# Motorised milling spindle with automatic tool change

## Who needs it
Builders of light machining centres, milling aluminium, copper, graphite and plastics with small cutters. They want one cartridge that slides into the headstock and contains the motor and the tool clamp.

## Goals
- 600 a year.
- At least 27,000 rpm (a 6 mm cutter at 500 m/min).
- 7.5 kW continuous from 10,000 rpm up; 10 N·m at 40% duty.
- Cutting force at the tool face: 700 N sideways, 300 N pulling the tool out.
- Tool held with at least 6.8 kN, air and power off.
- Release at standstill on 5.5 bar, pushing the holder at least 0.3 mm off its taper and blowing the taper clean.
- 1 million tool changes.
- Signals for "clamped" and "released"; an empty spindle must not read "clamped". Winding temperature readable.
- Gripper replaceable without disturbing the bearings.

## Limits
- Overall length 650 mm; mass 30 kg.
- Tool face at most 115 mm ahead of the headstock; nothing there over 165 mm across.

## Must fit
- HSK-E40 holders, DIN 69893-5.
- Headstock bore 120 H6, eight M6 threads on a 137 mm circle. The unit goes in from the front, so everything behind the mounting face passes the bore.
- Inverter: 380 V, 1,000 Hz, 30 A continuous, 45 A short-term.
- Filtered, inhibited water: 6 L/min at 3 bar. Dry air: 5.5 to 6 bar. An oil-air unit (2 bar) is available if wanted.
- G1/8 ports, a 4 × 6 mm² screened cable, an M12 eight-pin plug.

## Environment
Coolant spray, chips and conductive graphite dust at the nose.

## Maker
A precision machinery firm with CNC turning, milling, deep drilling, grinding, balancing and clean assembly. Its suppliers cover castings, forgings, sheet metal, stamping, moulding, heat treatment, plating, windings, bearings and seals.

---

## What the brief comes down to
- **Speed:** with 1,000 Hz available, a four-pole motor turns at 30,000 rpm, less a little slip. I rate the spindle there.
- **Torque:** I rate it at 8.5 kW from 10,000 rpm, so 8,500 / (2π × 167) = 8.1 N·m continuous, and 12.15 N·m at 40% duty.
- **Side load:** the bearing pairs centre 61 and 356 mm behind the tool face. 700 N at the face puts 700 × 356 / 295 = 845 N on the front pair.
- **Bore:** the 120 mm headstock bore limits everything behind the mounting face.

## Design decisions

**1. The motor sits between the bearings.**
- Behind the rear pair, the rotor's centre would hang about 95 mm outside the last bearing: 24 mm of winding head plus half of a 140 mm core. The rotor weighs about 1.4 kg, so each 0.01 mm of eccentricity pulls 1.4 × 0.00001 × 3,142² = 138 N out there.
- Between the pairs, both ends share that force. Two steel rings, each with eight M4 threads, take the balancing screws.

**2. A four-pole induction motor.**
- Six poles would stop at 20,000 rpm. Two poles would double the 7.5 mm of iron behind the slots and take the 90 mm stator to 105 mm, in a barrel with a 98 mm bore.
- Surface magnets at 87 m/s would need a retaining sleeve in the 0.3 mm air gap. A brazed copper cage needs none.
- At 8.1 N·m the shear on the rotor's surface is 8.1 / (2π × 0.0277² × 0.14) = 12 kPa, moderate for a water-cooled motor.

**3. A fixed front pair and a sprung rear pair.**
- The front bearings must slide over the 40 mm HSK face and leave room for a thread, so their bore is 45 mm (7009). The rear pair is 7007.
- A shaft 40 K warmer than its housing grows 295 × 0.0000115 × 40 = 0.14 mm between the pairs. Rigidly set bearings would lose their preload.
- Six springs push the rear carrier rearward instead. Each is 5.5 mm compressed at 19 N/mm, together 627 N, and 0.14 mm of growth costs only 16 N.
- Their wire is 1.3 mm thick. With 1.2 mm they would give 435 N, and a 300 N pull would leave 135 N. With 700 N sideways as well, the front pair, at 15° contact angle, needs at least 845 × tan 15° = 226 N, so the shaft would move until the carrier met its floor, 0.3 mm when cold.

**4. Oil-air in front, grease behind.**
- Mean diameter times speed is 60 × 30,000 = 1.8 million in front. Grease in hybrid bearings is usually taken to about 1.5 million, so two 1.5 mm nozzles between the front bearings use the machine's oil-air unit.
- The rear pair, at 1.45 million, is greased. It has little margin.

**5. Air seals the nose.** The front nut's rim runs at π × 0.066 × 500 = 104 m/s, too fast for a rubbing lip. Purge air leaves through a labyrinth with 0.3 mm of radial gap.

**6. Springs clamp through a wedge.**
- Pulling directly with 6.8 kN would take four 25 mm discs in parallel at each of 80 steps. That stack is 80 × 6.3 = 504 mm long and needs 9.7 kN to release.
- I use 80 single discs, 144 mm long as fitted. They give about 2.0 kN clamped and 2.43 kN released.
- The drawbar pulls a cone under six fingers. A 35° slope spreads them, then a 9° slope wedges them behind the holder's 30° shoulder.
- Bare steel would clamp with an estimated 7.9 kN oiled but 5.6 kN dry, and a forgotten greasing could loosen a spinning tool. Cone and fingers therefore have a low-friction hard coating (DLC), whose dry friction is usually 0.1 to 0.2.
- A friction of 0.17 adds 9.6° to both slopes, and the fingers' leverage is about 1.1: 2.0 × 1.1 / (tan 18.6° × tan 39.6°) = 7.9 kN.

**7. Two pistons, and a cylinder that floats.**
- One 75 mm piston gives 2.40 kN at 5.5 bar, less than the discs need. A single piston giving 4.6 kN would be 104 mm across and block the hoses on the rear face.
- Two in line give (4,038 + 4,368) × 0.55 = 4.6 kN inside an 86 mm cylinder.
- A cylinder fixed to the housing would send the discs' 2.4 kN through the rear bearings at every tool change. This one recoils 0.8 mm until its catch plate hooks a collar on the shaft, and nearly all of the force closes there.
- The push rod stands 0.7 mm off the drawbar at its stop, and about 0.5 mm off when the shaft is 40 K warmer.

**8. One water circuit, front bearings first.**
- Water runs forward through the barrel wall, round the front bearing sleeve, then back through eight channels round the stator.
- At an assumed 85% efficiency the motor loses 1.5 kW, which warms 6 L/min by 3.6 K.
- The channels are 17 × 2 mm, so the water must stay filtered.

**9. Steel housings, although they are heavy.** An aluminium barrel would save about 4.5 kg. Warmed by 20 K with an iron headstock, it would grow 0.03 mm more than its bore and could seize. Nose, cap and barrel are stainless steel 420. The rear housing and cylinder, which locate no bearing, are aluminium 6061.

**10. Two sensors, set with a holder in place.** A clamped holder keeps the drawbar about 2 mm off its stop. The "clamped" sensor is set to see its target only within 0.8 mm of that position, so an empty spindle reads "not clamped".

## How the pieces are made
At 600 a year, round precision pieces come from bar and tube without casting tools.
- **Nose, cap, barrel:** turned, drilled and ground. The nose's bore and spigot are ground in one holding. The barrel is gun-drilled, with 3 mm of wall either side of each passage in its plain bore.
- **Shaft (20MnCr5):** turned, drilled, case-hardened, ground and balanced. Its seats step down toward the rear so that the rotor slides on.
- **Bearing sleeve, carrier, spacers, rear support:** turned, hardened and ground; spacer widths are ground in pairs.
- **Cores:** stamped from 0.2 mm sheet. 700 sheets a stator make 420,000 a year, enough for a die.
- **Fingers (S7):** turned as one ring, hardened, ground and parted by wire, so a set matches. They and the clamping cone (20MnCr5) are then DLC-coated, at less heat than they were tempered with, so that they stay hard.
- **Drawbar, nuts, collars (42CrMo4):** turned, with threads and bearing faces square to each other.
- **Aluminium pieces:** turned, milled and anodised.

**Bought:** bearings, disc springs, O-rings, screws, sensors, thermistor, fittings, gland, signal socket, service plug.

## Order of assembly
1. Wind the stator, shrink on its cooling sleeve, slide it into the barrel and fit the dog-point screw.
2. Braze the cage; shrink rotor and balance rings onto the shaft.
3. Fit nose, front bearings, spacers and front nut.
4. Fit drawbar, discs and drawbar nut under a press, then balance the shaft as built so far. The rear bearings, rear nut, catch collar and gripper come later, so each must run true by itself.
5. Slide this unit into the barrel. Grind the cap's spigot to the measured depth and fit the cap, with a wire in the oil feed to keep the nozzle spacer in line.
6. Fit rear support, springs, carrier, rear bearings and nut.
7. Add catch plate, collar, neck, sensors and wiring, then the rear housing.
8. Build on the cylinder; set the rod's gap and lock it.
9. Fit spring, finger spacer, fingers and cone from the nose.
10. Set the sensors, close the service opening, leak-test and run in.

## Check against the brief

| Target | Verdict |
|---|---|
| 27,000 rpm | To be tested: rated 30,000. First whirl is estimated near 35,000, a thin margin |
| 7.5 kW; 10 N·m | To be tested: rated 8.5 kW and 12.15 N·m |
| 700 N sideways | Bearing life and stiffness to be tested |
| 300 N pull | To be tested: with the shaft warm, 627 - 16 - 300 = 311 N stays on the front pair, which needs at least 226 N with 700 N sideways as well. Whether the greased rear pair bears 627 N at full speed has to be worked out and tested |
| 6.8 kN clamp | To be tested dry: estimated 7.9 kN at a friction of 0.17, but at 0.2 it falls just short, with 6.76 kN. If the dry test shows that, the 9° slope must become flatter or the discs stronger. The gripper still needs paste monthly. Greased, at a friction of about 0.1, it clamps with some 11.7 kN; that fingers and holder bear this has to be proven |
| Release at 5.5 bar | To be tested: 4.6 kN, less 0.4 kN return spring and 2.43 kN discs, leaves 1.8 kN for seal friction and a stuck holder |
| 0.3 mm push-off, clean taper | To be tested: cone set for 0.5 mm; air leaves behind the gripper |
| 1 million changes | To be tested |
| Signals, winding temperature | To be tested: the winding's KTY84 sensor is read at pins 5 and 6 of the signal socket |
| Gripper service | Met: it comes out through the nose |
| 650 mm long | Met: 593 mm, released |
| 30 kg | Missed: 33 kg. An aluminium barrel would bring it to 28.5 kg but could seize; can your machine carry 33 kg? |
| 115 mm ahead, 165 mm across | Met: 103 mm, with the released cone 8.5 mm further; flange 150 mm |
| Passes the 120 mm bore | To be tested: barrel 120 h6 and housings behind it 119.7 mm fit, but the 14 mm power cable has only 17 mm of room beside the cylinder |
| Spray and dust | To be tested; purge air must stay on |
| Inverter and water | To be tested: rated 28 A continuous, so about 28 × 1.5 = 42 A at 12.15 N·m, against 45 A short-term; 6 L/min has to pass 5 mm drillings |
| Holders, headstock threads, ports, cable, plug | To be tested: socket for DIN 69893-5 holders, G1/8 ports, eight 6.6 mm holes on a 137 mm circle for the headstock's M6 threads. The M12 plug must be angled, and the power cable bent outward, to pass the cylinder |

Gripper and preload hold up the release: please don't cut with this spindle until 6.8 kN is measured with a dry gripper, fingers and holder are proven under the greased force, and the rear pair is proven under its preload at full speed.

design.py (build123d, millimetres) builds the pieces and their assembly, and ends with product, the parts list, where each made piece names the folder of its shop programs. Its other words: bodies: what moves as one, the first standing still; joins: how the copies of a body hold; joints: a tree, each at 0 in the pose drawn; after: joints that move first; stops: copies that meet at the end of a range; followers: pushed along until they touch; springs: their two ends; cables: drawn only; order: each copy with the way it comes from, and how far; show: about six seconds of the product at work; stands: false if it is held, hung or bolted down; mounted: what a wall, door or bench holds; along: threaded on before the wire is fixed; part_of: the larger machine; in_place: wound, tied or threaded where it sits; yearly: how many are made in a year; spec: the ratings, loads, sizes and flows of such a product; aside: pushed off its place meanwhile; harnesses: wires and cables with their ends, holds and runs, cut to length. Part 1 of 2:

FILE: design.py
"""Water-cooled HSK-E40 motor spindle, 8.5 kW, 30,000 rpm, with a floating two-stage release cylinder."""
from collections import namedtuple
from math import cos, radians, sin, tan

from build123d import *


# A piece's z runs rearward along the spindle. A name in _AT is a distance behind the tool face.
# Angles run round the axis from the far side (0) over the top (90).
Thread = namedtuple("Thread", "d pitch start end male")
Holes = namedtuple("Holes", "circle angles z d depth flat tap tapped", defaults=(False, None, 0))  # depth < 0: forward
Flats = namedtuple("Flats", "reach angles start end")


def spaced(count, first=0):
    return [first + 360 * k / count for k in range(count)]


def polar(circle, angle, z):
    return Rot(Z=angle) * Pos(circle / 2, 0, z)


def slope_length(large, small, angle):
    return (large - small) / 2 / tan(radians(angle))


# Threads (diameter, pitch), fits and seals
M3, M4, M5, M5_FINE, M8, M10, M16, M18 = (3, 0.5), (4, 0.7), (5, 0.8), (5, 0.5), (8, 1), (10, 1), (16, 1.5), (18, 1)
M20, M32, M35, M45, M58, M82 = (20, 1.5), (32, 1.5), (35, 1.5), (45, 1.5), (58, 1.5), (82, 1.5)
G_EIGHTH = (9.73, 0.907)  # ISO 228 G1/8
M5_CORE, M5_CLEAR, M5_HEAD = 4.2, 5.5, 9
EDGE, LEAD_IN, RELIEF_W, RELIEF, ROOT_R = 0.3, 1, 3, 2.3, 0.6
SEAT, SHRINK, LARGE_SHRINK, SLIP, FLOAT, RUN, SEAL_GAP = 0.01, 0.04, 0.05, 0.04, 0.03, 0.1, 0.6  # on the diameter
GROOVE_W = {1.5: 2, 2: 2.65, 2.5: 3.15}  # by the O-ring's cord
SEAL_POCKET_D, SEAL_POCKET_L = 8, 0.75  # squeezes the 6 x 1 rings between the housings by 25%
SEAL_LEAD, SEAL_LEAD_L = 1.6, 3  # a 15 degree mouth where an O-ring enters a bore
GLIDING_GROOVE = 4.4  # on the diameter: squeezes the cylinder's 2.5 cords by 12%

# Outside
NOSE_D, FLANGE_D, BARREL_D, NECK_D, LOCK_RING_D, CYLINDER_D = 124, 150, 120, 60, 70, 86
HOUSING_D = BARREL_D - 0.3  # ring and rear housing pass the headstock's bore ahead of the barrel
CAP_AT, NOSE_AT, FLANGE_AT, BARREL_AT, RING_AT, HOUSING_AT = 10, 15, 78, 103, 348, 356
PORTS_AT, LOCK_RING_AT, CYLINDER_AT, LID_AT, END_AT = 440, 478, 484, 563, 570
MOUNT_CIRCLE, CAP_CIRCLE, PORT_CIRCLE, GLAND_CIRCLE = 137, 100, 102, 90
WATER_IN, WATER_OUT, SEAL_AIR, POWER, BREATHER = 208, 50, 90, 170, 120
BREATHER_AT, FITTING_L, AIR_FITTING_L, GLAND_L, CABLE_D, CABLE_END_AT = 456, 24, 14, 24, 13.9, 480
AXIS_HEIGHT = FLANGE_D / 2

# Housings and their passages
BARREL_BORE, WALL_CIRCLE, RECESS_D, RECESS_AT, SPIGOT_L = 98, 108, 119, 22, 5
WAY_CIRCLE, WATER_D, AIR_D, WATER_BACK, WATER_SLANT = 109, 5, 4, WATER_IN - 180, 8.5
CHAMBER_D, CHAMBER_AT, CHAMBER_END_AT, CHAMBER_RAMP_D, CHAMBER_RAMP_L = 99, 39, 51, 87.2, 2
PURGE_AT, JET_D, CAP_GAP, CAP_SEAL_AT, JACKET_PLAY = 18.5, 1.6, 0.2, 28, 0.5
JACKET_D, JACKET_ROOT_D = BARREL_BORE - 0.08, 94.7  # a slip fit, also once the stator has swelled the sleeve by 0.04
JACKET_KEY, JACKET_KEY_Z, DOG_D, DOG_L, STATOR_STOP_D = 298, 4, 3.5, 2.5, 88
JACKET_AT, SUPPORT_AT, FLOOR_AT, PLATE_AT, WALL_AT = BARREL_AT + SPIGOT_L, 318, 331.7, 378, 424
CHANNELS, CHANNEL_W, CHANNEL_PITCH, CHANNEL_D, FIRST_CHANNEL = 8, 17, 22, 94, 19.5
WINDOW_D, WINDOW_W, WINDOW_OFFSET = 40, 6, 35
WINDOWS = [(WATER_BACK, 30), (WATER_OUT, 184)]  # angle, z in the barrel
JACKET_SEALS, SLEEVE_SEALS, CARRIER_SEALS, NECK_SEAL_AT = (9, 15, 197, 204), (12, 34), (13, 35), 434
NECK_ROOT_D, CARRIER_ROOT_D = 56.6, 69.4
SERVICE, SERVICE_AT, SERVICE_SINK = 280, 406, 5.5  # the opening over the sensors and their plug
SUPPORT_CIRCLE, LEADS, EARTH, SOCKET_CIRCLE, SIGNAL = 85, 180, 141, 90, 290
THERMISTOR, PIN_CIRCLE, BULLETS_AT, BOND, BOND_CIRCLE, WASHER_T = 199, 5.5, 402, 126, 74, 1
CLIP, CLIP_CIRCLE, CLIP_BORE, CLIP_T, CLIP_REACH = SIGNAL + 35, 72, 3.2, 0.8, 7

# Bearings: a 7009 and a 7007 tandem pair, sprung against each other (bore, outside, width, inner land)
Bearing = namedtuple("Bearing", "bore outside width land")
FRONT, REAR = Bearing(45, 75, 16, 55), Bearing(35, 62, 14, 44)
FRONT_AT, FRONT_SPACER_L, REAR_AT, REAR_SPACER_L = 34, 22, 338, 8
SHOULDER_AT = FRONT_AT + 2 * FRONT.width + FRONT_SPACER_L
REAR_NUT_AT = REAR_AT + 2 * REAR.width + REAR_SPACER_L
SLEEVE_D, CARRIER_D, LIP_L, FRONT_LIP_D, REAR_LIP_D = 86, 72, 6, 67, 54
CARRIER_AT, PRELOAD_CIRCLE, POCKET_L, DOWEL, DOWEL_DEPTH = REAR_AT - LIP_L, 63, 11.2, 30, 8
SLEEVE_BORE, CARRIER_PLAY = FRONT.outside + 0.012, 0.015  # the sleeve's light fit in the nose closes its bore by 0.007
FRONT_NUT_AT, FRONT_NUT_D, NUT_STEP_D, NUT_STEP_L, REAR_NUT_D = 14, 66, 52, 3, 52

# Oil-air for the front pair (dm x n 1.8 million); the rear pair (1.45 million) is greased
OIL_IN, OIL_OUT, OIL_AT, DRAIN_AT = 356, 326, (FRONT_AT + SHOULDER_AT) / 2, SHOULDER_AT + LIP_L + 3
NOZZLE_D, NOZZLE_CIRCLE, CAGE_ROOM = 1.5, 57.6, 1
OIL_WAYS = {"feed": (OIL_AT, NOSE_D, OIL_IN), "drain": (DRAIN_AT, FLANGE_D, OIL_OUT)}  # their mouths on the nose

# Shaft with its DIN 69893-5 HSK-E40 socket: 30 at 4 behind the face, taper 1:9.98
FACE_D, FACE_L, SNOUT_D, TAPER, SOCKET_L, TAPER_L = 40, 4, 43, 1 / 9.98, 21, 18
MOUTH_D = 30 + 4 * TAPER
SHOULDER_D, ROTOR_BORE, SHAFT_END_D, SHAFT_END_AT, SHAFT_L = 54, 40, 32, 398, 404
GRIPPER_BORE, SEAL_BORE, DRAWBAR_BORE, STACK_BORE = 21, 16, 12.5, 25.4

# Four-pole induction motor: 8.5 kW from 10,000 rpm (260 V) on; it pulls out at 12.5 kW at 30,000
CORE_AT, CORE_L, STATOR_D, STATOR_BORE, AIR_GAP = 140, 140, 90, 56, 0.3
SLOTS, SLOT_FROM, SLOT_TO, SLOT_NARROW, SLOT_WIDE, SLOT_MOUTH = 24, 29, 37.5, 4, 6.2, 2
OVERHANG_L, OVERHANG_D, OVERHANG_BORE, VOLTS, AMPS, BASE_HZ = 24, 84, 57.5, 380, 28, 500
BARS, BAR_D, BAR_CIRCLE, END_RING_L, BALANCE_L = 22, 4, 50.4, 8, 10
ROTOR_D, ROTOR_AT = STATOR_BORE - 2 * AIR_GAP, CORE_AT - END_RING_L - BALANCE_L
ROTOR_END_AT = CORE_AT + CORE_L + END_RING_L + BALANCE_L

# Gripper for the holder's 21 mouth, 25.5 recess and 30 degree shoulder
FINGERS, SLIT_W, FINGER_AT, HEEL_AT, TAIL_AT, FOLD = 6, 3, 6, 41, 45, 4.1
TIP_D, CLAW_D, FLANK_D, SHANK_D, HEEL_GROOVE_D, HEEL_GROOVE_L = 20.2, 24.6, 23.8, 20.8, 24.7, 9.7
TIP_BORE, KNEE_BORE, SHANK_BORE, PAD_BORE, TAIL_BORE = 19.4, 18, 16.8, 12.8, 19
LIFT, RAMP, BEVEL = 35, 9, 30  # the steep slope spreads the claws, the flat one clamps: 7.9 kN at a friction of 0.17
CONE_AT, CONE_D, CREST_D, WAIST_D = -1.5, 18.5, 16.4, 12.4
CROWN_D, CROWN_GAP, TOOTH_L, CROWN_L, SPRING_SEAT_AT = 17.6, 6.35, 3, 12, 70
GAUGE_D, GAUGE_AT, FLANK = 23, 11.42, 60  # DIN 69893: gauge point and slope of the holder's clamping shoulder
CLAW_RESERVE, CLAMPED = 0.23, 2  # stretched by the clamp force, the fingers hold the drawbar 2 off its stop
FLANK_AT = GAUGE_AT + CLAW_RESERVE - slope_length(FLANK_D, GAUGE_D, FLANK)
KNEE_AT = FINGER_AT + slope_length(TIP_BORE, KNEE_BORE, LIFT + FOLD)
SHANK_AT = KNEE_AT + slope_length(KNEE_BORE, SHANK_BORE, RAMP + 1)  # a clamped finger leans 1 degree
CROWN_AT = TAIL_AT + slope_length(CROWN_D, PAD_BORE, BEVEL) - TOOTH_L

# Drawbar with 80 DIN 2093 A25 discs in series: 2.0 kN clamped, 2.43 kN (1130 MPa) released
STROKE, DRAWBAR_D, DRAWBAR_AT, STOP_COLLAR_AT, STOP_AT = 7, 12.15, 55, 71, 85
DISCS, DISC_D, DISC_BORE, DISC_T, DISC_PITCH, STACK_AT = 80, 25, 12.2, 1.5, 1.8, 240
DRAW_NUT_AT, DRAW_NUT_L, PILOT_L, TARGET_D, STOP_SEAL = STACK_AT + DISCS * DISC_PITCH, 38, 20, 32, 10
BLOW_D, SPOUT_D, SPOUT_L, ANVIL_D, GUIDE_PLAY, LAND_AT, LAND_L = 3, 6, 5, 20, 0.06, 220, 16
TARGET_AT, TARGET_L = 417, 2  # its middle
SENSORS = [(SERVICE + 12, TARGET_AT - STROKE - 1), (SERVICE - 6, TARGET_AT - CLAMPED)]  # released, clamped
SENSOR_GAP, SENSOR_L = 1, 18  # a sensor is screwed out until it is on only within 0.8 of the target's middle

# Floating release cylinder: two 75 pistons give 4.6 kN at 5.5 bar
RECOIL, ROD_GAP, CATCH_AT, NECK_AT, CATCH_D, CATCH_HUB_D = 0.8, 0.7, 384, 391, 46, 40
PLATE_D, NECK_FLANGE_L, GUIDE_D, GUIDE_L, CABLE_FLAT, RETURN_SEAT_AT = 95, 8, 6, 40, 32, 470
BORE_D, LINER_D, PISTON_L, ROD_D, TAIL_D, STEP_AT = 75, 80, 8, 22, 8, 498
PISTON_STROKE = ROD_GAP + RECOIL + STROKE
ROD_AT, PISTON_AT, PISTON_2_AT = DRAW_NUT_AT + DRAW_NUT_L + ROD_GAP, STEP_AT + PISTON_STROKE, 536
DIVIDER_AT, DIVIDER_L, END_CAP_AT, LINER_END_AT, TAIL_SEAL = 518.5, 8, PISTON_2_AT + PISTON_L, 553, 5
VENT, VENT_AT, RELEASE_CIRCLE, RELEASE_AIR, PLENUM_L, NECK_WALL, ROD_HOLE_D = 270, 527, 44, 315, 1.5, 8, 19

# Coil springs
Spring = namedtuple("Spring", "wire outer active_coils free_length fitted_length")
PRELOAD_SPRING = Spring(1.3, 8, 5, 17, POCKET_L + CARRIER_AT - FLOOR_AT)  # six give 627 N
GRIPPER_SPRING = Spring(1.5, 20, 2, 21.5, round(SPRING_SEAT_AT - CROWN_AT - CROWN_L, 2))
FLOAT_SPRING = Spring(1.2, 9, 6, 27, GUIDE_L - NECK_FLANGE_L - NECK_AT + PLATE_AT)
RETURN_SPRING = Spring(3.5, 30, 4, 48, PISTON_AT - RETURN_SEAT_AT)

# Lengths that follow
CAP_L, NOSE_L, BARREL_L = RECESS_AT - CAP_GAP - CAP_AT, BARREL_AT - RECESS_AT, RING_AT - BARREL_AT
SLEEVE_L, JACKET_L = SHOULDER_AT + LIP_L - RECESS_AT, SUPPORT_AT - JACKET_PLAY - JACKET_AT
RING_L, HOUSING_L = HOUSING_AT - RING_AT, PORTS_AT - HOUSING_AT
PLATE_L, NECK_L = NECK_AT - PLATE_AT, STEP_AT - 1 - NECK_AT
FRONT_NUT_L, REAR_NUT_L, CATCH_L = FRONT_AT - FRONT_NUT_AT, CATCH_AT - REAR_NUT_AT, SHAFT_END_AT - CATCH_AT
CARRIER_L, LOCK_RING_L, CYLINDER_L = REAR_NUT_AT - CARRIER_AT, CYLINDER_AT - LOCK_RING_AT, LID_AT - CYLINDER_AT
CONE_L, STOP_COLLAR_L, DRAWBAR_L = STOP_COLLAR_AT - 2 - CONE_AT, STOP_AT - STOP_COLLAR_AT, ROD_AT - 3 - DRAWBAR_AT
END_CAP_L, BOSS_AT = END_AT - END_CAP_AT, PISTON_AT + PISTON_L
BOSS_L, TAIL_L = PISTON_2_AT - BOSS_AT, TAIL_SEAL + PISTON_STROKE + 2

# Turned threads
THREADS = {
    "Shaft": [Thread(*M45, FRONT_NUT_AT, FRONT_AT - 1 - RELIEF_W, True),
              Thread(*M35, REAR_NUT_AT - 1 + RELIEF_W, SHAFT_END_AT, True)],
    "Front nut": [Thread(*M45, 0, FRONT_NUT_L - RELIEF_W, False)],
    "Rear nut": [Thread(*M35, 0, REAR_NUT_L, False)],
    "Catch collar": [Thread(*M35, 0, CATCH_L, False)],
    "Drawbar": [Thread(*M8, SPOUT_L, STOP_AT - DRAWBAR_AT - 2, True),
                Thread(*M10, DRAW_NUT_AT + PILOT_L + 2 - DRAWBAR_AT, DRAWBAR_L, True)],
    "Stop collar": [Thread(*M8, 0, STOP_COLLAR_L, False)],
    "Drawbar nut": [Thread(*M10, PILOT_L, DRAW_NUT_L, False)],
    "Clamping cone": [Thread(*M8, CONE_L - 22, CONE_L, False)],
    "Neck": [Thread(*M58, LOCK_RING_AT - NECK_AT, NECK_L, True)],
    "Lock ring": [Thread(*M58, 0, LOCK_RING_L, False)],
    "Cylinder": [Thread(*M58, 0, STEP_AT - CYLINDER_AT, False), Thread(*M82, CYLINDER_L - 10, CYLINDER_L, False)],
    "End cap": [Thread(*M82, LINER_END_AT - END_CAP_AT, LID_AT - END_CAP_AT - RELIEF_W, True)],
    "Piston": [Thread(*M18, 0, PISTON_L, False)],
    "Push rod": [Thread(*M18, -PISTON_L, -2, True), Thread(*M18, BOSS_L + 2, BOSS_L + PISTON_L, True)],
}
FITTING_THREAD, GLAND_THREAD = Thread(*G_EIGHTH, 0, -7, True), Thread(*M20, 0, -8, True)
SOCKET_THREAD, BREATHER_THREAD = Thread(*M16, 0, -8, True), Thread(*M5, 0, -4, True)
GUIDE_THREAD, LOCK_SCREW_L, NUT_SCREW_L = Thread(*M5, 0, -9.5, True), 6, 6
SERVICE_THREAD, DOG_THREAD = Thread(*M32, 0, -6, True), Thread(*M5, 0, 9.5, True)


def screw_holes(circle, angles, z, way):
    return Holes(circle, angles, z, M5_CORE, 14 * way, tap=M5, tapped=11.5)


def seal_pockets(angles, z, way, gap=0):
    return Holes(WAY_CIRCLE, angles, z, SEAL_POCKET_D, (SEAL_POCKET_L - gap) * way, flat=True)


def ports(circle, angles, z, depth):
    return Holes(circle, angles, z, 8.8, -depth, flat=True, tap=G_EIGHTH, tapped=9)


# Hole patterns
CAP_SCREWS, NOSE_SCREWS, HOUSING_SCREWS, MOUNT_BOLTS = spaced(6, 15), spaced(6, 45), spaced(6, 10), spaced(8, 22.5)
CAP_SINK, NOSE_SINK, HOUSING_SINK = 5.5, 10, 11
GUIDES, PLATE_SCREWS = spaced(3, POWER + 60), [POWER + a for a in (-130, -80, 80, 130)]
LONG_WAYS = [WATER_IN, SEAL_AIR, OIL_IN, OIL_OUT]
FRONT_WAYS, REAR_WAYS = [*LONG_WAYS, WATER_BACK], [*LONG_WAYS, WATER_OUT]
CAP_HOLES = {
    "screw counterbores": Holes(CAP_CIRCLE, CAP_SCREWS, 0, M5_HEAD, CAP_SINK, flat=True),
    "screw holes": Holes(CAP_CIRCLE, CAP_SCREWS, CAP_SINK, M5_CLEAR, CAP_L - CAP_SINK + 1),
    "seal pocket": seal_pockets([SEAL_AIR], CAP_L, -1, CAP_GAP),
    "seal air jet": Holes(WAY_CIRCLE, [SEAL_AIR], CAP_L, JET_D, -3.5),  # about 45 L/min at 1.5 bar
}
NOSE_HOLES = {
    "bolt counterbores": Holes(MOUNT_CIRCLE, MOUNT_BOLTS, FLANGE_AT - RECESS_AT, 10.5, 7, flat=True),
    "bolt holes": Holes(MOUNT_CIRCLE, MOUNT_BOLTS, NOSE_L, 6.6, -19),  # for ISO 4762 M6
    "cap screw threads": screw_holes(CAP_CIRCLE, CAP_SCREWS, 0, 1),
    "screw counterbores": Holes(WALL_CIRCLE, NOSE_SCREWS, 0, M5_HEAD, NOSE_SINK, flat=True),
    "seal pockets": seal_pockets(FRONT_WAYS, NOSE_L, -1),
}
HOUSING_HOLES = {
    "water and air ports": ports(PORT_CIRCLE, REAR_WAYS, HOUSING_L, 14),
    "gland thread": Holes(GLAND_CIRCLE, [POWER], HOUSING_L, 18.5, -17, True, M20, 11),
    "socket thread": Holes(SOCKET_CIRCLE, [SIGNAL], HOUSING_L, 14.5, -17, True, M16, 11),
    "screw counterbores": Holes(WALL_CIRCLE, HOUSING_SCREWS, HOUSING_L, M5_HEAD, -HOUSING_SINK, True),
}

NOSE_DEEP = {
    "screw holes": Holes(WALL_CIRCLE, NOSE_SCREWS, NOSE_L, M5_CLEAR, NOSE_SINK - NOSE_L - 1),
    "seal air way": Holes(WAY_CIRCLE, [SEAL_AIR], NOSE_L, AIR_D, -NOSE_L - 1),
    **{f"oil {name}": Holes(WAY_CIRCLE, [angle], NOSE_L, AIR_D, z - BARREL_AT - 1)
       for name, (z, _, angle) in OIL_WAYS.items()},
}
SLANTED_WAYS = [polar(WAY_CIRCLE, angle, NOSE_L) * Rot(Y=180 + WATER_SLANT) for angle in (WATER_IN, WATER_BACK)]
SLANTED_L = BARREL_AT - CHAMBER_END_AT + 3
BARREL_HOLES = {
    "nose screw threads": screw_holes(WALL_CIRCLE, NOSE_SCREWS, 0, 1),
    "housing screw threads": screw_holes(WALL_CIRCLE, HOUSING_SCREWS, BARREL_L, -1),
}
BARREL_DEEP = {
    "water and air feeds": Holes(WAY_CIRCLE, LONG_WAYS, 0, WATER_D, BARREL_L + 1),
    "water return": Holes(WAY_CIRCLE, [WATER_BACK], 0, WATER_D, WINDOWS[0][1] + WINDOW_W + 1),
    "water outlet": Holes(WAY_CIRCLE, [WATER_OUT], BARREL_L, WATER_D, WINDOWS[1][1] - BARREL_L - 1),
}
SUPPORT_HOLES = {
    "front seal pockets": seal_pockets(REAR_WAYS, 0, 1),
    "rear seal pockets": seal_pockets(REAR_WAYS, RING_L, -1),
    "water and air ways": Holes(WAY_CIRCLE, REAR_WAYS, 0, WATER_D, RING_L + 1),
    "screw holes": Holes(WALL_CIRCLE, HOUSING_SCREWS, 0, M5_CLEAR, RING_L + 1),
    "lead holes": Holes(SUPPORT_CIRCLE, [LEADS, THERMISTOR], SUPPORT_AT - RING_AT, 9, PLATE_AT - SUPPORT_AT + 1),
    "spring pockets": Holes(PRELOAD_CIRCLE, spaced(6), FLOOR_AT - RING_AT, 8.4, -POCKET_L, flat=True),
    "guide threads": screw_holes(SUPPORT_CIRCLE, GUIDES, PLATE_AT - RING_AT, -1),
    "earth thread": Holes(SUPPORT_CIRCLE, [EARTH], PLATE_AT - RING_AT, 3.3, -12, tap=M4, tapped=9.5),
}
SUPPORT_DEEP = {"dowel hole": Holes(PRELOAD_CIRCLE, [DOWEL], FLOOR_AT - RING_AT, 3, -DOWEL_DEPTH)}
CARRIER_HOLES = {"dowel pocket": Holes(PRELOAD_CIRCLE, [DOWEL], 0, 3.6, 4, flat=True)}
HOUSING_DEEP = {
    "screw holes": Holes(WALL_CIRCLE, HOUSING_SCREWS, 0, M5_CLEAR, HOUSING_L - HOUSING_SINK + 1),
    "water and air ways": Holes(WAY_CIRCLE, REAR_WAYS, 0, WATER_D, HOUSING_L - 11),
}
CLIP_HOLES = {"clip thread": Holes(CLIP_CIRCLE, [CLIP], WALL_AT - HOUSING_AT, 2.5, 10, tap=M3, tapped=8)}
PLATE_HOLES = {
    "guide holes": Holes(SUPPORT_CIRCLE, GUIDES, PLATE_L, GUIDE_D + 0.2, -PLATE_L - 1),
    "screw threads": Holes(SUPPORT_CIRCLE, PLATE_SCREWS, PLATE_L, M5_CORE, -PLATE_L - 3, tap=M5, tapped=PLATE_L + 2),
}
NECK_HOLES = {
    "guide holes": Holes(SUPPORT_CIRCLE, GUIDES, 0, GUIDE_D + 0.2, NECK_FLANGE_L + 1),
    "screw holes": Holes(SUPPORT_CIRCLE, PLATE_SCREWS, 0, M5_CLEAR, NECK_FLANGE_L + 1),
    "earth thread": Holes(BOND_CIRCLE, [BOND], 0, 3.3, NECK_FLANGE_L + 3, tap=M4, tapped=NECK_FLANGE_L + 1.5),
}
END_CAP_HOLES = {
    "cleaning air port": ports(0, [0], END_CAP_L, 12),
    "release air port": ports(RELEASE_CIRCLE, [RELEASE_AIR], END_CAP_L, END_CAP_L),
    "spanner holes": Holes(60, spaced(2, 45), END_CAP_L, 5, -5),
}
FRONT_NUT_HOLES = {"spanner holes": Holes(59, spaced(4), NUT_STEP_L, 4, 4)}
REAR_NUT_HOLES = {"spanner holes": Holes(45, spaced(4), REAR_NUT_L, 4, -4)}
CATCH_HOLES = {"spanner holes": Holes(41, spaced(4), CATCH_L, 2.5, -3.5)}
PISTON_HOLES = {"spanner holes": Holes(45, spaced(2), PISTON_L, 4, -4)}
END_RING_HOLES = {"bar holes": Holes(BAR_CIRCLE, spaced(BARS), 0, BAR_D + 0.1, END_RING_L + 1)}
NOZZLES = {f"nozzle {way}": Holes(NOZZLE_CIRCLE, [0], z, NOZZLE_D, way * FRONT_SPACER_L / 2)
           for z, way in ((CAGE_ROOM, 1), (FRONT_SPACER_L - CAGE_ROOM, -1))}
ROD_DEEP = {"air way to the front stage": Holes(11.4, [0], BOSS_L + PISTON_L, 3, 0.5 - BOSS_L - PISTON_L)}

# Holes toward the axis, from the diameter given as their circle
LOCK_RING_CROSS = {"spanner holes": Holes(LOCK_RING_D, spaced(3, 80), LOCK_RING_L / 2, 3, 3)}
NECK_CROSS = {
    "breather": Holes(NECK_D, [BREATHER], BREATHER_AT - NECK_AT, M5_CORE, 10, tap=M5, tapped=8.5),
    **{f"sensor {angle}": Holes(NECK_D, [angle], at - NECK_AT, 4.5, 10, tap=M5_FINE, tapped=8.5)
       for angle, at in SENSORS},
}
NUT_LOCKS, NUT_LOCK_Z = spaced(2, 45), 6
FRONT_NUT_CROSS = {"locking screws": Holes(FRONT_NUT_D, NUT_LOCKS, NUT_LOCK_Z, 3.3, 14, tap=M4,
                                           tapped=12.5)}
REAR_NUT_CROSS = {"locking screws": Holes(REAR_NUT_D, NUT_LOCKS, NUT_LOCK_Z, 3.3, 12, tap=M4, tapped=10.5)}
CAP_CROSS = {"seal air way": Holes(RECESS_D, [SEAL_AIR], PURGE_AT - CAP_AT, 2.5, 25, tap=M3, tapped=4)}
CYLINDER_CROSS = {"vent": Holes(CYLINDER_D, [VENT], VENT_AT + 2 - CYLINDER_AT, 3, 5)}
DIVIDER_CROSS = {"vent": Holes(LINER_D, [VENT], VENT_AT + 0.5 - DIVIDER_AT, 1.5, 4)}
ROD_CROSS = {"air outlet": Holes(ROD_D, [0], 2.2, 2.5, 5.5)}

# Further holes toward the axis
BALANCE_CROSS = {"balancing threads": Holes(SHOULDER_D, spaced(8), BALANCE_L / 2, 3.3, 10, tap=M4, tapped=8.5)}
NOSE_CROSS = {f"oil {name}": Holes(d, [angle], z - RECESS_AT, M5_CORE, (d - FRONT_LIP_D) / 2, tap=M5, tapped=6.6)
              for name, (z, d, angle) in OIL_WAYS.items()}
SLEEVE_CROSS = {"oil feed": Holes(SLEEVE_D + 1, [OIL_IN], OIL_AT - RECESS_AT, 3, 8)}
SPACER_CROSS = {"oil feed": Holes(FRONT.outside, [0], FRONT_SPACER_L / 2, 2.5, (FRONT.outside - NOZZLE_CIRCLE) / 2)}
BARREL_CROSS = {"jacket screw": Holes(BARREL_D, [JACKET_KEY], SPIGOT_L + JACKET_KEY_Z, M5_CORE, 15, tap=M5, tapped=13)}
JACKET_CROSS = {"dog hole": Holes(BARREL_BORE, [JACKET_KEY - WATER_IN], JACKET_KEY_Z, DOG_D + RUN, 7)}
SERVICE_CROSS = {
    "plug's seat": Holes(HOUSING_D, [SERVICE], SERVICE_AT - HOUSING_AT, 36, SERVICE_SINK, flat=True),
    "service opening": Holes(HOUSING_D, [SERVICE], SERVICE_AT - HOUSING_AT, 30.5, 20, True, M32, 17),
}
SPOUT_CROSS = {"cleaning air outlets": Holes(SPOUT_D, spaced(2, 90), SPOUT_L / 2, 2.5, SPOUT_D / 2)}
CONE_CROSS = {"cleaning air outlets": Holes(WAIST_D, spaced(2, 90), DRAWBAR_AT + SPOUT_L / 2 - CONE_AT, BLOW_D, 5)}

# Flats
JACKET_FLATS = [Flats(CHANNEL_D / 2 + 0.1, [180 * (k % 2)], FIRST_CHANNEL + k * CHANNEL_PITCH + CHANNEL_W,
                      FIRST_CHANNEL + (k + 1) * CHANNEL_PITCH) for k in range(CHANNELS - 1)]
PLATE_FLAT, NECK_FLAT = Flats(CABLE_FLAT, [POWER], 0, PLATE_L), Flats(CABLE_FLAT, [POWER], 0, NECK_FLANGE_L)
CONE_FLATS, COLLAR_FLATS = Flats(8, spaced(2), 0, 4), Flats(6.5, spaced(2), 0, 4)
DRAW_NUT_FLATS = Flats(8.5, spaced(2), DRAW_NUT_L - 4, DRAW_NUT_L)
SHAFT_FLATS, KEY_AF, KEY_L = Flats(15, spaced(2), SHAFT_END_AT, SHAFT_L), 5, 6  # hold shaft and drawbar for their nuts


# Features

def turned(start, outside, bore=(), edge=EDGE, roots=()):
    """Revolves a section, chamfers its square edges and rounds its roots (diameter, z).
    A step is (diameter, end[, chamfer]); two diameters: a cone."""
    sides = []
    for steps in (outside, bore or [(0, outside[-1][1], 0)]):
        z, side = start, {}
        for d, end, *size in steps:
            for diameter, level in zip(d if isinstance(d, tuple) else (d, d), (z, end)):
                side[diameter / 2, level] = size[0] if size else edge
            z = end
        sides.append(list(side.items()))
    corners = sides[0] + sides[1][::-1]
    points = [Vector(point) for point, _ in corners]
    with BuildSketch(Plane.XZ) as section:
        Polygon(*points, align=None)
        for k, (_, size) in enumerate(corners):
            before, after = points[k] - points[k - 1], points[(k + 1) % len(points)] - points[k]
            if size and before.normalized().cross(after.normalized()).Z > 0.99:
                chamfer(section.vertices().sort_by_distance(points[k])[0], size)
        for d, z in roots:
            fillet(section.vertices().sort_by_distance((d / 2, z))[0], ROOT_R)
    revolve(section.sketch, Axis.Z)


def ring(inner, outer, start, end, mode=Mode.ADD):
    with BuildSketch(Plane.XY.offset(start)) as section:
        Circle(outer / 2)
        if inner:
            Circle(inner / 2, mode=Mode.SUBTRACT)
    extrude(section.sketch, end - start, mode=mode)


def groove(face_d, root_d, start, end):
    ring(*sorted((face_d, root_d)), start, end, Mode.SUBTRACT)


def seal_groove(face_d, root_d, middle, cord):
    groove(face_d, root_d, middle - GROOVE_W[cord] / 2, middle + GROOVE_W[cord] / 2)


def hexagon(across, start, end, mode=Mode.ADD, rotation=30):
    with BuildSketch(Plane.XY.offset(start)) as section:
        RegularPolygon(across / 2, 6, major_radius=False, rotation=rotation)
    extrude(section.sketch, end - start, mode=mode)


def mouths(holes, cross=False):
    """Where the holes of a pattern begin, each with z pointing into the metal."""
    turn = -90 if cross else 180 * (holes.depth < 0)
    return [polar(holes.circle, angle, holes.z) * Rot(Y=turn) for angle in holes.angles]


def blend(part, d, z, radius=ROOT_R):
    """Rounds the circular edge of this diameter at z."""
    fillet(part.edges().filter_by(GeomType.CIRCLE).sort_by_distance((d / 2, 0, z))[0], radius)


UP = (Align.CENTER, Align.CENTER, Align.MIN)


def drilled(patterns, cross=False):
    for holes in patterns.values():
        with Locations(*mouths(holes, cross)):
            Cylinder(holes.d / 2, abs(holes.depth), align=UP, mode=Mode.SUBTRACT)
            if holes.tap:
                Cylinder(holes.tap[0] / 2, holes.tapped, align=UP, mode=Mode.SUBTRACT)


def milled(flats):
    with Locations(*[polar(2 * flats.reach, angle, flats.start) for angle in flats.angles]):
        Box(flats.reach, 3 * flats.reach, flats.end - flats.start,
            align=(Align.MIN, Align.CENTER, Align.MIN), mode=Mode.SUBTRACT)


# Housings

def make_front_cap():
    """Stands clear of the nose and clamps the outer rings. Its bore is the fixed half of the air-purged labyrinth."""
    pad_d, bevel, purge_d = 78, 4, 70
    step, end = FRONT_NUT_AT - CAP_AT - 0.5, FRONT_AT - CAP_AT
    with BuildPart() as part:
        turned(-1, [(pad_d, 0), ((NOSE_D - 2 * bevel, NOSE_D), bevel), (NOSE_D, NOSE_AT - CAP_GAP - CAP_AT, 0),
                    (RECESS_D - 0.2, CAP_L), (FRONT.outside - RUN, end, 0.2)],
               [(SNOUT_D + SEAL_GAP, step), (NUT_STEP_D + SEAL_GAP, step + NUT_STEP_L),
                (FRONT_NUT_D + SEAL_GAP, end, 0.2)])
        groove(FRONT_NUT_D, purge_d, step + NUT_STEP_L, step + NUT_STEP_L + 4)
        seal_groove(FRONT.outside, FRONT.outside - 2.3, CAP_SEAL_AT - CAP_AT, 1.5)
        drilled(CAP_HOLES)
        drilled(CAP_CROSS, cross=True)
    return part.part


def make_nose():
    chamber, ramp = CHAMBER_AT - RECESS_AT, CHAMBER_END_AT - RECESS_AT
    with BuildPart() as part:
        turned(NOSE_AT - RECESS_AT,
               [(NOSE_D, FLANGE_AT - RECESS_AT, 0.2), (FLANGE_D, NOSE_L, 0.5), (BARREL_BORE - SEAT, NOSE_L + SPIGOT_L)],
               [(RECESS_D, 0), ((SLEEVE_D + SEAL_LEAD, SLEEVE_D), SEAL_LEAD_L), (SLEEVE_D, SLEEVE_L),
                (FRONT.outside, NOSE_L + SPIGOT_L)])
        groove(SLEEVE_D, CHAMBER_D, chamber, ramp)  # water chamber
        with Locations((0, 0, ramp)):  # leads the O-ring out of the chamber
            Cone(CHAMBER_RAMP_D / 2, SLEEVE_D / 2, CHAMBER_RAMP_L, align=UP, mode=Mode.SUBTRACT)
        drilled(NOSE_HOLES | NOSE_DEEP)
        drilled(NOSE_CROSS, cross=True)
        with Locations(*SLANTED_WAYS):  # water to and from the chamber
            Cylinder(WATER_D / 2, SLANTED_L, align=UP, mode=Mode.SUBTRACT)
    return part.part


def make_bearing_sleeve():
    with BuildPart() as part:
        turned(0, [(SLEEVE_D + SEAT, SLEEVE_L, 0.6)], [(SLEEVE_BORE, SLEEVE_L - LIP_L, 0.6), (FRONT_LIP_D, SLEEVE_L)])
        blend(part, SLEEVE_BORE, SLEEVE_L - LIP_L)
        for z in SLEEVE_SEALS:
            seal_groove(SLEEVE_D + 1, SLEEVE_D - 3, z, 2)
        drilled(SLEEVE_CROSS, cross=True)
    return part.part


def make_barrel():
    wide, ramp, bore = BARREL_BORE + 1.2, 3, []
    for _, z in WINDOWS:  # reliefs let the O-rings pass the windows
        bore += [(BARREL_BORE, z - 1 - ramp, 0.5), ((BARREL_BORE, wide), z - 1),
                 (wide, z + WINDOW_W + 1), ((wide, BARREL_BORE), z + WINDOW_W + 1 + ramp)]
    bore += [(BARREL_BORE, BARREL_L - SEAL_LEAD_L), ((BARREL_BORE, BARREL_BORE + SEAL_LEAD), BARREL_L)]
    with BuildPart() as part:
        turned(0, [(BARREL_D, BARREL_L)], bore)  # 120 h6 in the headstock
        drilled(BARREL_HOLES | BARREL_DEEP)
        drilled(BARREL_CROSS, cross=True)
        with Locations(*[polar(2 * WINDOW_OFFSET, angle, z) for angle, z in WINDOWS]):  # to the jacket
            Cylinder(WINDOW_D / 2, WINDOW_W, align=UP, mode=Mode.SUBTRACT)
    return part.part


def make_cooling_sleeve():
    """Water runs round each channel and crosses to the next over a flat, on alternate sides."""
    with BuildPart() as part:
        turned(0, [(JACKET_D, JACKET_L)], [(STATOR_STOP_D, CORE_AT - JACKET_AT, 0), (STATOR_D, JACKET_L)], edge=0.5)
        for z in JACKET_SEALS:
            seal_groove(BARREL_BORE + 1, JACKET_ROOT_D, z, 2)
        for z in (FIRST_CHANNEL + k * CHANNEL_PITCH for k in range(CHANNELS)):
            groove(BARREL_BORE + 1, CHANNEL_D, z, z + CHANNEL_W)
        for flats in JACKET_FLATS:
            milled(flats)
        drilled(JACKET_CROSS, cross=True)
    return part.part


def make_rear_support():
    """Hardened slideway for the bearing carrier."""
    end = PLATE_AT - RING_AT
    with BuildPart() as part:
        turned(SUPPORT_AT - RING_AT, [(BARREL_BORE - SEAT, 0), (HOUSING_D, RING_L), (BARREL_BORE - RUN, end)],
               [(ROTOR_BORE + 2, FLOOR_AT - RING_AT), (CARRIER_D, end - SEAL_LEAD_L),
                ((CARRIER_D, CARRIER_D + SEAL_LEAD), end)])
        drilled(SUPPORT_HOLES | SUPPORT_DEEP)
    return part.part


def make_bearing_carrier():
    """Two greased O-rings centre and damp it. The support's floor stops it before a pulled shaft rubs anywhere."""
    with BuildPart() as part:
        turned(0, [(CARRIER_D - CARRIER_PLAY, CARRIER_L, 0.5)], [(REAR_LIP_D, LIP_L), (REAR.outside, CARRIER_L)])
        blend(part, REAR.outside, LIP_L)
        for z in CARRIER_SEALS:
            seal_groove(CARRIER_D, CARRIER_ROOT_D, z, 1.5)
        drilled(CARRIER_HOLES)
    return part.part


def make_rear_housing():
    wall = WALL_AT - HOUSING_AT
    with BuildPart() as part:
        turned(0, [(HOUSING_D, HOUSING_L, 0)],
               [(BARREL_BORE, wall), ((NECK_D + SEAL_LEAD, NECK_D), wall + SEAL_LEAD_L), (NECK_D, HOUSING_L)])
        blend(part, HOUSING_D, HOUSING_L, 1.2)
        drilled(HOUSING_HOLES | HOUSING_DEEP | CLIP_HOLES)
        drilled(SERVICE_CROSS, cross=True)
    return part.part


# Shaft and bearings

def make_shaft():
    front, rear = THREADS["Shaft"]
    with BuildPart() as part:
        turned(0, [(FACE_D, FACE_L), (SNOUT_D, front.start),
                   (front.d, front.end, 0.9), (front.d - RELIEF, front.end + RELIEF_W),
                   (FRONT.bore + SEAT, SHOULDER_AT), (SHOULDER_D, ROTOR_AT), (ROTOR_BORE + SHRINK, ROTOR_END_AT, 0),
                   ((ROTOR_BORE + SHRINK, ROTOR_BORE - 0.4), ROTOR_END_AT + 3),
                   (ROTOR_BORE - 0.4, REAR_AT), (REAR.bore + SEAT, rear.start - RELIEF_W),
                   (rear.d - RELIEF, rear.start), (rear.d, rear.end, 0.9), (SHAFT_END_D, SHAFT_L)],
               [((MOUTH_D, MOUTH_D - TAPER_L * TAPER), TAPER_L, 0), (29.5, SOCKET_L),
                (GRIPPER_BORE, HEEL_AT, 0.5), (HEEL_GROOVE_D, HEEL_AT + HEEL_GROOVE_L),
                (GRIPPER_BORE, SPRING_SEAT_AT, 0), (SEAL_BORE, STOP_AT, 0.7), (DRAWBAR_BORE, STACK_AT, 0),
                (STACK_BORE, SHAFT_L)])
        for d, z in ((FRONT.bore, SHOULDER_AT), (ROTOR_BORE, ROTOR_AT), (REAR.bore, REAR_AT)):
            blend(part, d, z)
        milled(SHAFT_FLATS)
    return part.part


def make_front_nut():
    with BuildPart() as part:
        turned(0, [(NUT_STEP_D, NUT_STEP_L), (FRONT_NUT_D, FRONT_NUT_L - 1), (FRONT.land - 1, FRONT_NUT_L)],
               [(M45[0], FRONT_NUT_L - RELIEF_W, 0.5), (M45[0] + RELIEF, FRONT_NUT_L)])
        for z in (10, 14):
            groove(FRONT_NUT_D, FRONT_NUT_D - 3, z, z + 2)  # labyrinth
        drilled(FRONT_NUT_HOLES)
        drilled(FRONT_NUT_CROSS, cross=True)
    return part.part


def make_rear_nut():
    with BuildPart() as part:
        turned(0, [(REAR.land - 1, 1), (REAR_NUT_D, REAR_NUT_L)], [(M35[0], REAR_NUT_L, 0.9)])
        drilled(REAR_NUT_HOLES)
        drilled(REAR_NUT_CROSS, cross=True)
    return part.part


def make_catch_collar():
    """Locks the rear nut, and takes the cylinder's recoil so that the bearings carry no release force."""
    with BuildPart() as part:
        turned(0, [(CATCH_HUB_D, NECK_AT + RECOIL - CATCH_AT), (CATCH_D, CATCH_L)], [(M35[0], CATCH_L, 0.5)])
        drilled(CATCH_HOLES)
    return part.part


def spacer(inner, outer, length):
    with BuildPart() as part:
        turned(0, [(outer, length)], [(inner, length)])
    return part.part


def make_front_inner_spacer():
    return spacer(FRONT.bore + SLIP, FRONT.land - 1, FRONT_SPACER_L)


def make_front_outer_spacer():
    """A nozzle in each face blows oil-air in between a bearing's cage and inner ring."""
    with BuildPart() as part:
        turned(0, [(FRONT.outside - SEAT, FRONT_SPACER_L)],
               [(FRONT_LIP_D, CAGE_ROOM), (FRONT.land - 1 + SEAL_GAP, FRONT_SPACER_L - CAGE_ROOM),
                (FRONT_LIP_D, FRONT_SPACER_L)])
        drilled(NOZZLES)
        drilled(SPACER_CROSS, cross=True)
    return part.part


def make_rear_inner_spacer():
    return spacer(REAR.bore + SLIP, REAR.land - 1, REAR_SPACER_L)


def make_rear_outer_spacer():
    return spacer(REAR_LIP_D, REAR.outside - SLIP, REAR_SPACER_L)


# Motor

def slot_sketch():
    with BuildSketch() as slots:
        with PolarLocations(0, SLOTS):
            Polygon((SLOT_FROM, -SLOT_NARROW / 2), (SLOT_TO, -SLOT_WIDE / 2),
                    (SLOT_TO, SLOT_WIDE / 2), (SLOT_FROM, SLOT_NARROW / 2), align=None)
    return slots.sketch


def make_stator_core(stock=0):
    slots = slot_sketch()
    with BuildPart() as part:
        with BuildSketch():
            Circle((STATOR_D + LARGE_SHRINK) / 2 + stock)
            Circle(STATOR_BORE / 2, mode=Mode.SUBTRACT)
            add(slots, mode=Mode.SUBTRACT)
            with PolarLocations(STATOR_BORE / 2, SLOTS):
                Rectangle(3, SLOT_MOUTH, mode=Mode.SUBTRACT)
        extrude(amount=CORE_L)
    return part.part


def make_stator_winding():
    slots = slot_sketch()  # the slot liners lie within this room
    with BuildPart() as part:
        extrude(slots, CORE_L)
        for z in (-OVERHANG_L, CORE_L):
            ring(OVERHANG_BORE, OVERHANG_D, z, z + OVERHANG_L)
    return part.part


def make_rotor_core(stock=0):
    with BuildPart() as part:
        with BuildSketch():
            Circle(ROTOR_D / 2 + stock)
            Circle(ROTOR_BORE / 2 - stock, mode=Mode.SUBTRACT)
            with PolarLocations(BAR_CIRCLE / 2, BARS):
                Circle((BAR_D + SLIP) / 2, mode=Mode.SUBTRACT)
        extrude(amount=CORE_L)
    return part.part


def make_rotor_bar():
    with BuildPart() as part:
        ring(0, BAR_D, 0, CORE_L + 2 * END_RING_L)
    return part.part


def make_end_ring():
    with BuildPart() as part:
        turned(0, [(ROTOR_D, END_RING_L, 0)], [(ROTOR_BORE + 0.3, END_RING_L)])
        drilled(END_RING_HOLES)
    return part.part


def make_balance_ring():
    with BuildPart() as part:
        turned(0, [(SHOULDER_D, BALANCE_L)], [(ROTOR_BORE, BALANCE_L, 0.7)])
        drilled(BALANCE_CROSS, cross=True)
    return part.part


# Tool clamp

def finger_ring(blended=True):
    """The six fingers before they are parted, spread as they stand without a holder.
    The holder's mouth rides over their tips, and the bevel behind the claws draws in a holder that stands 1.2 short."""
    flank, heel, tail = FLANK_AT - FINGER_AT, HEEL_AT - FINGER_AT, TAIL_AT - FINGER_AT
    root, end = flank + slope_length(FLANK_D, SHANK_D, FLANK), tail + slope_length(TAIL_BORE, PAD_BORE, BEVEL)
    with BuildPart() as part:
        turned(0, [((TIP_D, CLAW_D), slope_length(CLAW_D, TIP_D, LIFT)),
                   (CLAW_D, flank - slope_length(CLAW_D, FLANK_D, BEVEL)), ((CLAW_D, FLANK_D), flank),
                   ((FLANK_D, SHANK_D), root), (SHANK_D, heel), ((CLAW_D, 22), end)],
               [((TIP_BORE, KNEE_BORE), KNEE_AT - FINGER_AT), ((KNEE_BORE, SHANK_BORE), SHANK_AT - FINGER_AT),
                ((SHANK_BORE, PAD_BORE), heel - 1), (PAD_BORE, tail), ((PAD_BORE, TAIL_BORE), end)],
               edge=0, roots=[(SHANK_D, root), (SHANK_D, heel)] if blended else [])
    return part.part


def finger_outline():
    apex, half = SLIT_W / 2 / sin(radians(180 / FINGERS)), CLAW_D / 2 * tan(radians(180 / FINGERS))
    return [(apex + CLAW_D / 2, half), (apex, 0), (apex + CLAW_D / 2, -half)]


def make_gripper_finger():
    whole = finger_ring()
    with BuildPart() as part:
        add(whole)
        with BuildSketch():
            Polygon(*finger_outline(), align=None)
        extrude(amount=SPRING_SEAT_AT, mode=Mode.INTERSECT)
    return part.part


def make_clamping_cone():
    """Its two slopes spread and wedge the fingers; its tip ejects the holder in the last 0.5 of the stroke."""
    ramp = SHANK_AT - CONE_AT - slope_length(CONE_D, SHANK_BORE, RAMP)
    crest = ramp + slope_length(CONE_D, CREST_D, RAMP)
    with BuildPart() as part:
        turned(0, [(CONE_D, ramp, 1), ((CONE_D, CREST_D), crest),
                   ((CREST_D, WAIST_D), crest + slope_length(CREST_D, WAIST_D, LIFT)), (WAIST_D, CONE_L)],
               [(M8[0] + 0.5, THREADS["Clamping cone"][0].start, 0), (M8[0], CONE_L, 0)])
        milled(CONE_FLATS)
        drilled(CONE_CROSS, cross=True)
    return part.part


def make_finger_spacer():
    """Its teeth space the fingers, and its rim presses under their tails to fold them."""
    with BuildPart() as part:
        turned(0, [(CROWN_D, 5.5), (GRIPPER_BORE - RUN, CROWN_L)], [(14.5, CROWN_L)], edge=0.2)
        with PolarLocations(CROWN_D / 2, FINGERS):
            Box(CROWN_D / 2, CROWN_GAP, TOOTH_L, align=UP, mode=Mode.SUBTRACT)
    return part.part


def make_drawbar():
    """A land guides its middle, which lifts its whirling speed far above the spindle's. The lock screw shuts its
    spout, so the cleaning air leaves sideways and sweeps gripper, taper and face from behind."""
    front, rear = THREADS["Drawbar"]
    land, land_d = LAND_AT - DRAWBAR_AT, DRAWBAR_BORE - FLOAT
    with BuildPart() as part:
        turned(0, [(SPOUT_D, SPOUT_L), (front.d, front.end + 2, 0.7), (DRAWBAR_D, land), (land_d, land + LAND_L, 0),
                   ((land_d, DRAWBAR_D), land + LAND_L + LEAD_IN), (DRAWBAR_D, rear.start - 2),
                   (rear.d, DRAWBAR_L, 0.7)], [(BLOW_D, DRAWBAR_L, 0)])
        groove(front.d, front.d - 1.5, front.end, front.end + 2)
        groove(rear.d, rear.d - 1.5, rear.start - 2, rear.start)
        ring(0, KEY_AF + RUN, DRAWBAR_L - KEY_L - 2, DRAWBAR_L, Mode.SUBTRACT)
        hexagon(KEY_AF, DRAWBAR_L - KEY_L, DRAWBAR_L, Mode.SUBTRACT, rotation=0)
        drilled(SPOUT_CROSS, cross=True)
    return part.part


def make_stop_collar():
    """Guides and seals the drawbar's front end, and stops it when there is no holder."""
    with BuildPart() as part:
        turned(0, [(SEAL_BORE - GUIDE_PLAY, STOP_COLLAR_L)], [(M8[0], STOP_COLLAR_L, 0)])
        seal_groove(SEAL_BORE, SEAL_BORE - 3, STOP_SEAL, 2)
        milled(COLLAR_FLATS)
    return part.part


def make_drawbar_nut():
    """Spring seat, rear guide, forward stop and sensor target; threadlocked against the drawbar's shoulder."""
    target = TARGET_AT - TARGET_L / 2 - DRAW_NUT_AT
    with BuildPart() as part:
        turned(0, [(STACK_BORE - FLOAT, SHAFT_L + STROKE - DRAW_NUT_AT, 0), (28, target),
                   (TARGET_D, target + TARGET_L), (ANVIL_D, DRAW_NUT_L)],
               [(DISC_BORE, PILOT_L, 0), (M10[0], DRAW_NUT_L, 0)])
        milled(DRAW_NUT_FLATS)
    return part.part


# Release cylinder

def make_catch_plate():
    with BuildPart() as part:
        turned(0, [(PLATE_D, PLATE_L)], [(56, REAR_NUT_AT + REAR_NUT_L + 1.5 - PLATE_AT), (CATCH_HUB_D + 1, PLATE_L)])
        drilled(PLATE_HOLES)
        milled(PLATE_FLAT)
    return part.part


def make_neck():
    thread, seat = THREADS["Neck"][0], RETURN_SEAT_AT - NECK_AT
    with BuildPart() as part:
        turned(0, [(PLATE_D, NECK_FLANGE_L), (NECK_D - RUN, thread.start - RELIEF_W, 0.8),
                   (thread.d - RELIEF, thread.start), (thread.d, NECK_L, 0.9)],
               [(CATCH_D + 2, seat - NECK_WALL), (ROD_HOLE_D, seat, 0), (RETURN_SPRING.outer + 1, NECK_L)])
        seal_groove(NECK_D, NECK_ROOT_D, NECK_SEAL_AT - NECK_AT, 2)
        drilled(NECK_HOLES)
        drilled(NECK_CROSS, cross=True)
        milled(NECK_FLAT)
    return part.part


def make_lock_ring():
    """Locks the cylinder on the neck once the push rod's gap is set."""
    with BuildPart() as part:
        turned(0, [(LOCK_RING_D, LOCK_RING_L, 0.6)], [(M58[0], LOCK_RING_L)])
        drilled(LOCK_RING_CROSS, cross=True)
    return part.part


def make_cylinder():
    front, rear = THREADS["Cylinder"]
    with BuildPart() as part:
        turned(0, [((76, CYLINDER_D), 8), (CYLINDER_D, CYLINDER_L)],
               [(front.d, front.end), (BORE_D, DIVIDER_AT + DIVIDER_L - 1 - CYLINDER_AT, 0.8),
                (LINER_D, rear.start - RELIEF_W), (rear.d + 0.6, rear.start), (rear.d, CYLINDER_L, 0)])
        drilled(CYLINDER_CROSS, cross=True)
    return part.part

def make_divider():
    """Closes the front stage, and its skirt is the rear stage's bore."""
    end = LINER_END_AT - DIVIDER_AT
    with BuildPart() as part:
        turned(0, [(BORE_D - 0.15, DIVIDER_L - 1), (LINER_D - 1.5, DIVIDER_L + 5), (LINER_D - 0.15, end)],
               [(ROD_D, DIVIDER_L), (BORE_D, end, 0.8)])
        seal_groove(BORE_D, BORE_D - GLIDING_GROOVE, DIVIDER_L / 2, 2.5)
        seal_groove(ROD_D, ROD_D - RUN + GLIDING_GROOVE, DIVIDER_L / 2, 2.5)
        drilled(DIVIDER_CROSS, cross=True)
    return part.part


def make_piston():
    with BuildPart() as part:
        turned(0, [(BORE_D - 0.2, PISTON_L, 0.5)], [(M18[0], PISTON_L)])
        seal_groove(BORE_D, BORE_D - GLIDING_GROOVE, PISTON_L / 2, 2.5)
        drilled(PISTON_HOLES)
    return part.part


def make_push_rod():
    """Both pistons screw against its boss, with sealant. Cleaning air runs down its middle."""
    end = BOSS_L + PISTON_L + TAIL_L
    with BuildPart() as part:
        turned(ROD_AT - BOSS_AT, [(16, -PISTON_L), (M18[0], 0, 0.6), (ROD_D - RUN, BOSS_L),
                                  (M18[0], BOSS_L + PISTON_L, 0.6), (TAIL_D - RUN, end, 0.6)], [(BLOW_D, end, 0)])
        for z in (-2, BOSS_L):
            groove(M18[0], M18[0] - 1.5, z, z + 2)
        drilled(ROD_DEEP)
        drilled(ROD_CROSS, cross=True)
    return part.part


def make_end_cap():
    thread = THREADS["End cap"][0]
    with BuildPart() as part:
        turned(0, [(BORE_D - 0.15, thread.start), (thread.d, thread.end, 0.9),
                   (thread.d - RELIEF, thread.end + RELIEF_W), (CYLINDER_D, END_CAP_L, 0)],
               [(BORE_D - 10, PLENUM_L), (TAIL_D, END_CAP_L, 0)])
        blend(part, CYLINDER_D, END_CAP_L, 3)
        seal_groove(TAIL_D, TAIL_D + 2.5, TAIL_SEAL, 1.5)
        seal_groove(BORE_D, BORE_D - GLIDING_GROOVE, PISTON_L / 2, 2.5)
        drilled(END_CAP_HOLES)
    return part.part


def coil(spring):
    with BuildPart() as part:
        ring(spring.outer - 2 * spring.wire, spring.outer, 0, spring.fitted_length)
    return part.part


def make_preload_spring():
    return coil(PRELOAD_SPRING)


def make_gripper_spring():
    return coil(GRIPPER_SPRING)


def make_float_spring():
    return coil(FLOAT_SPRING)
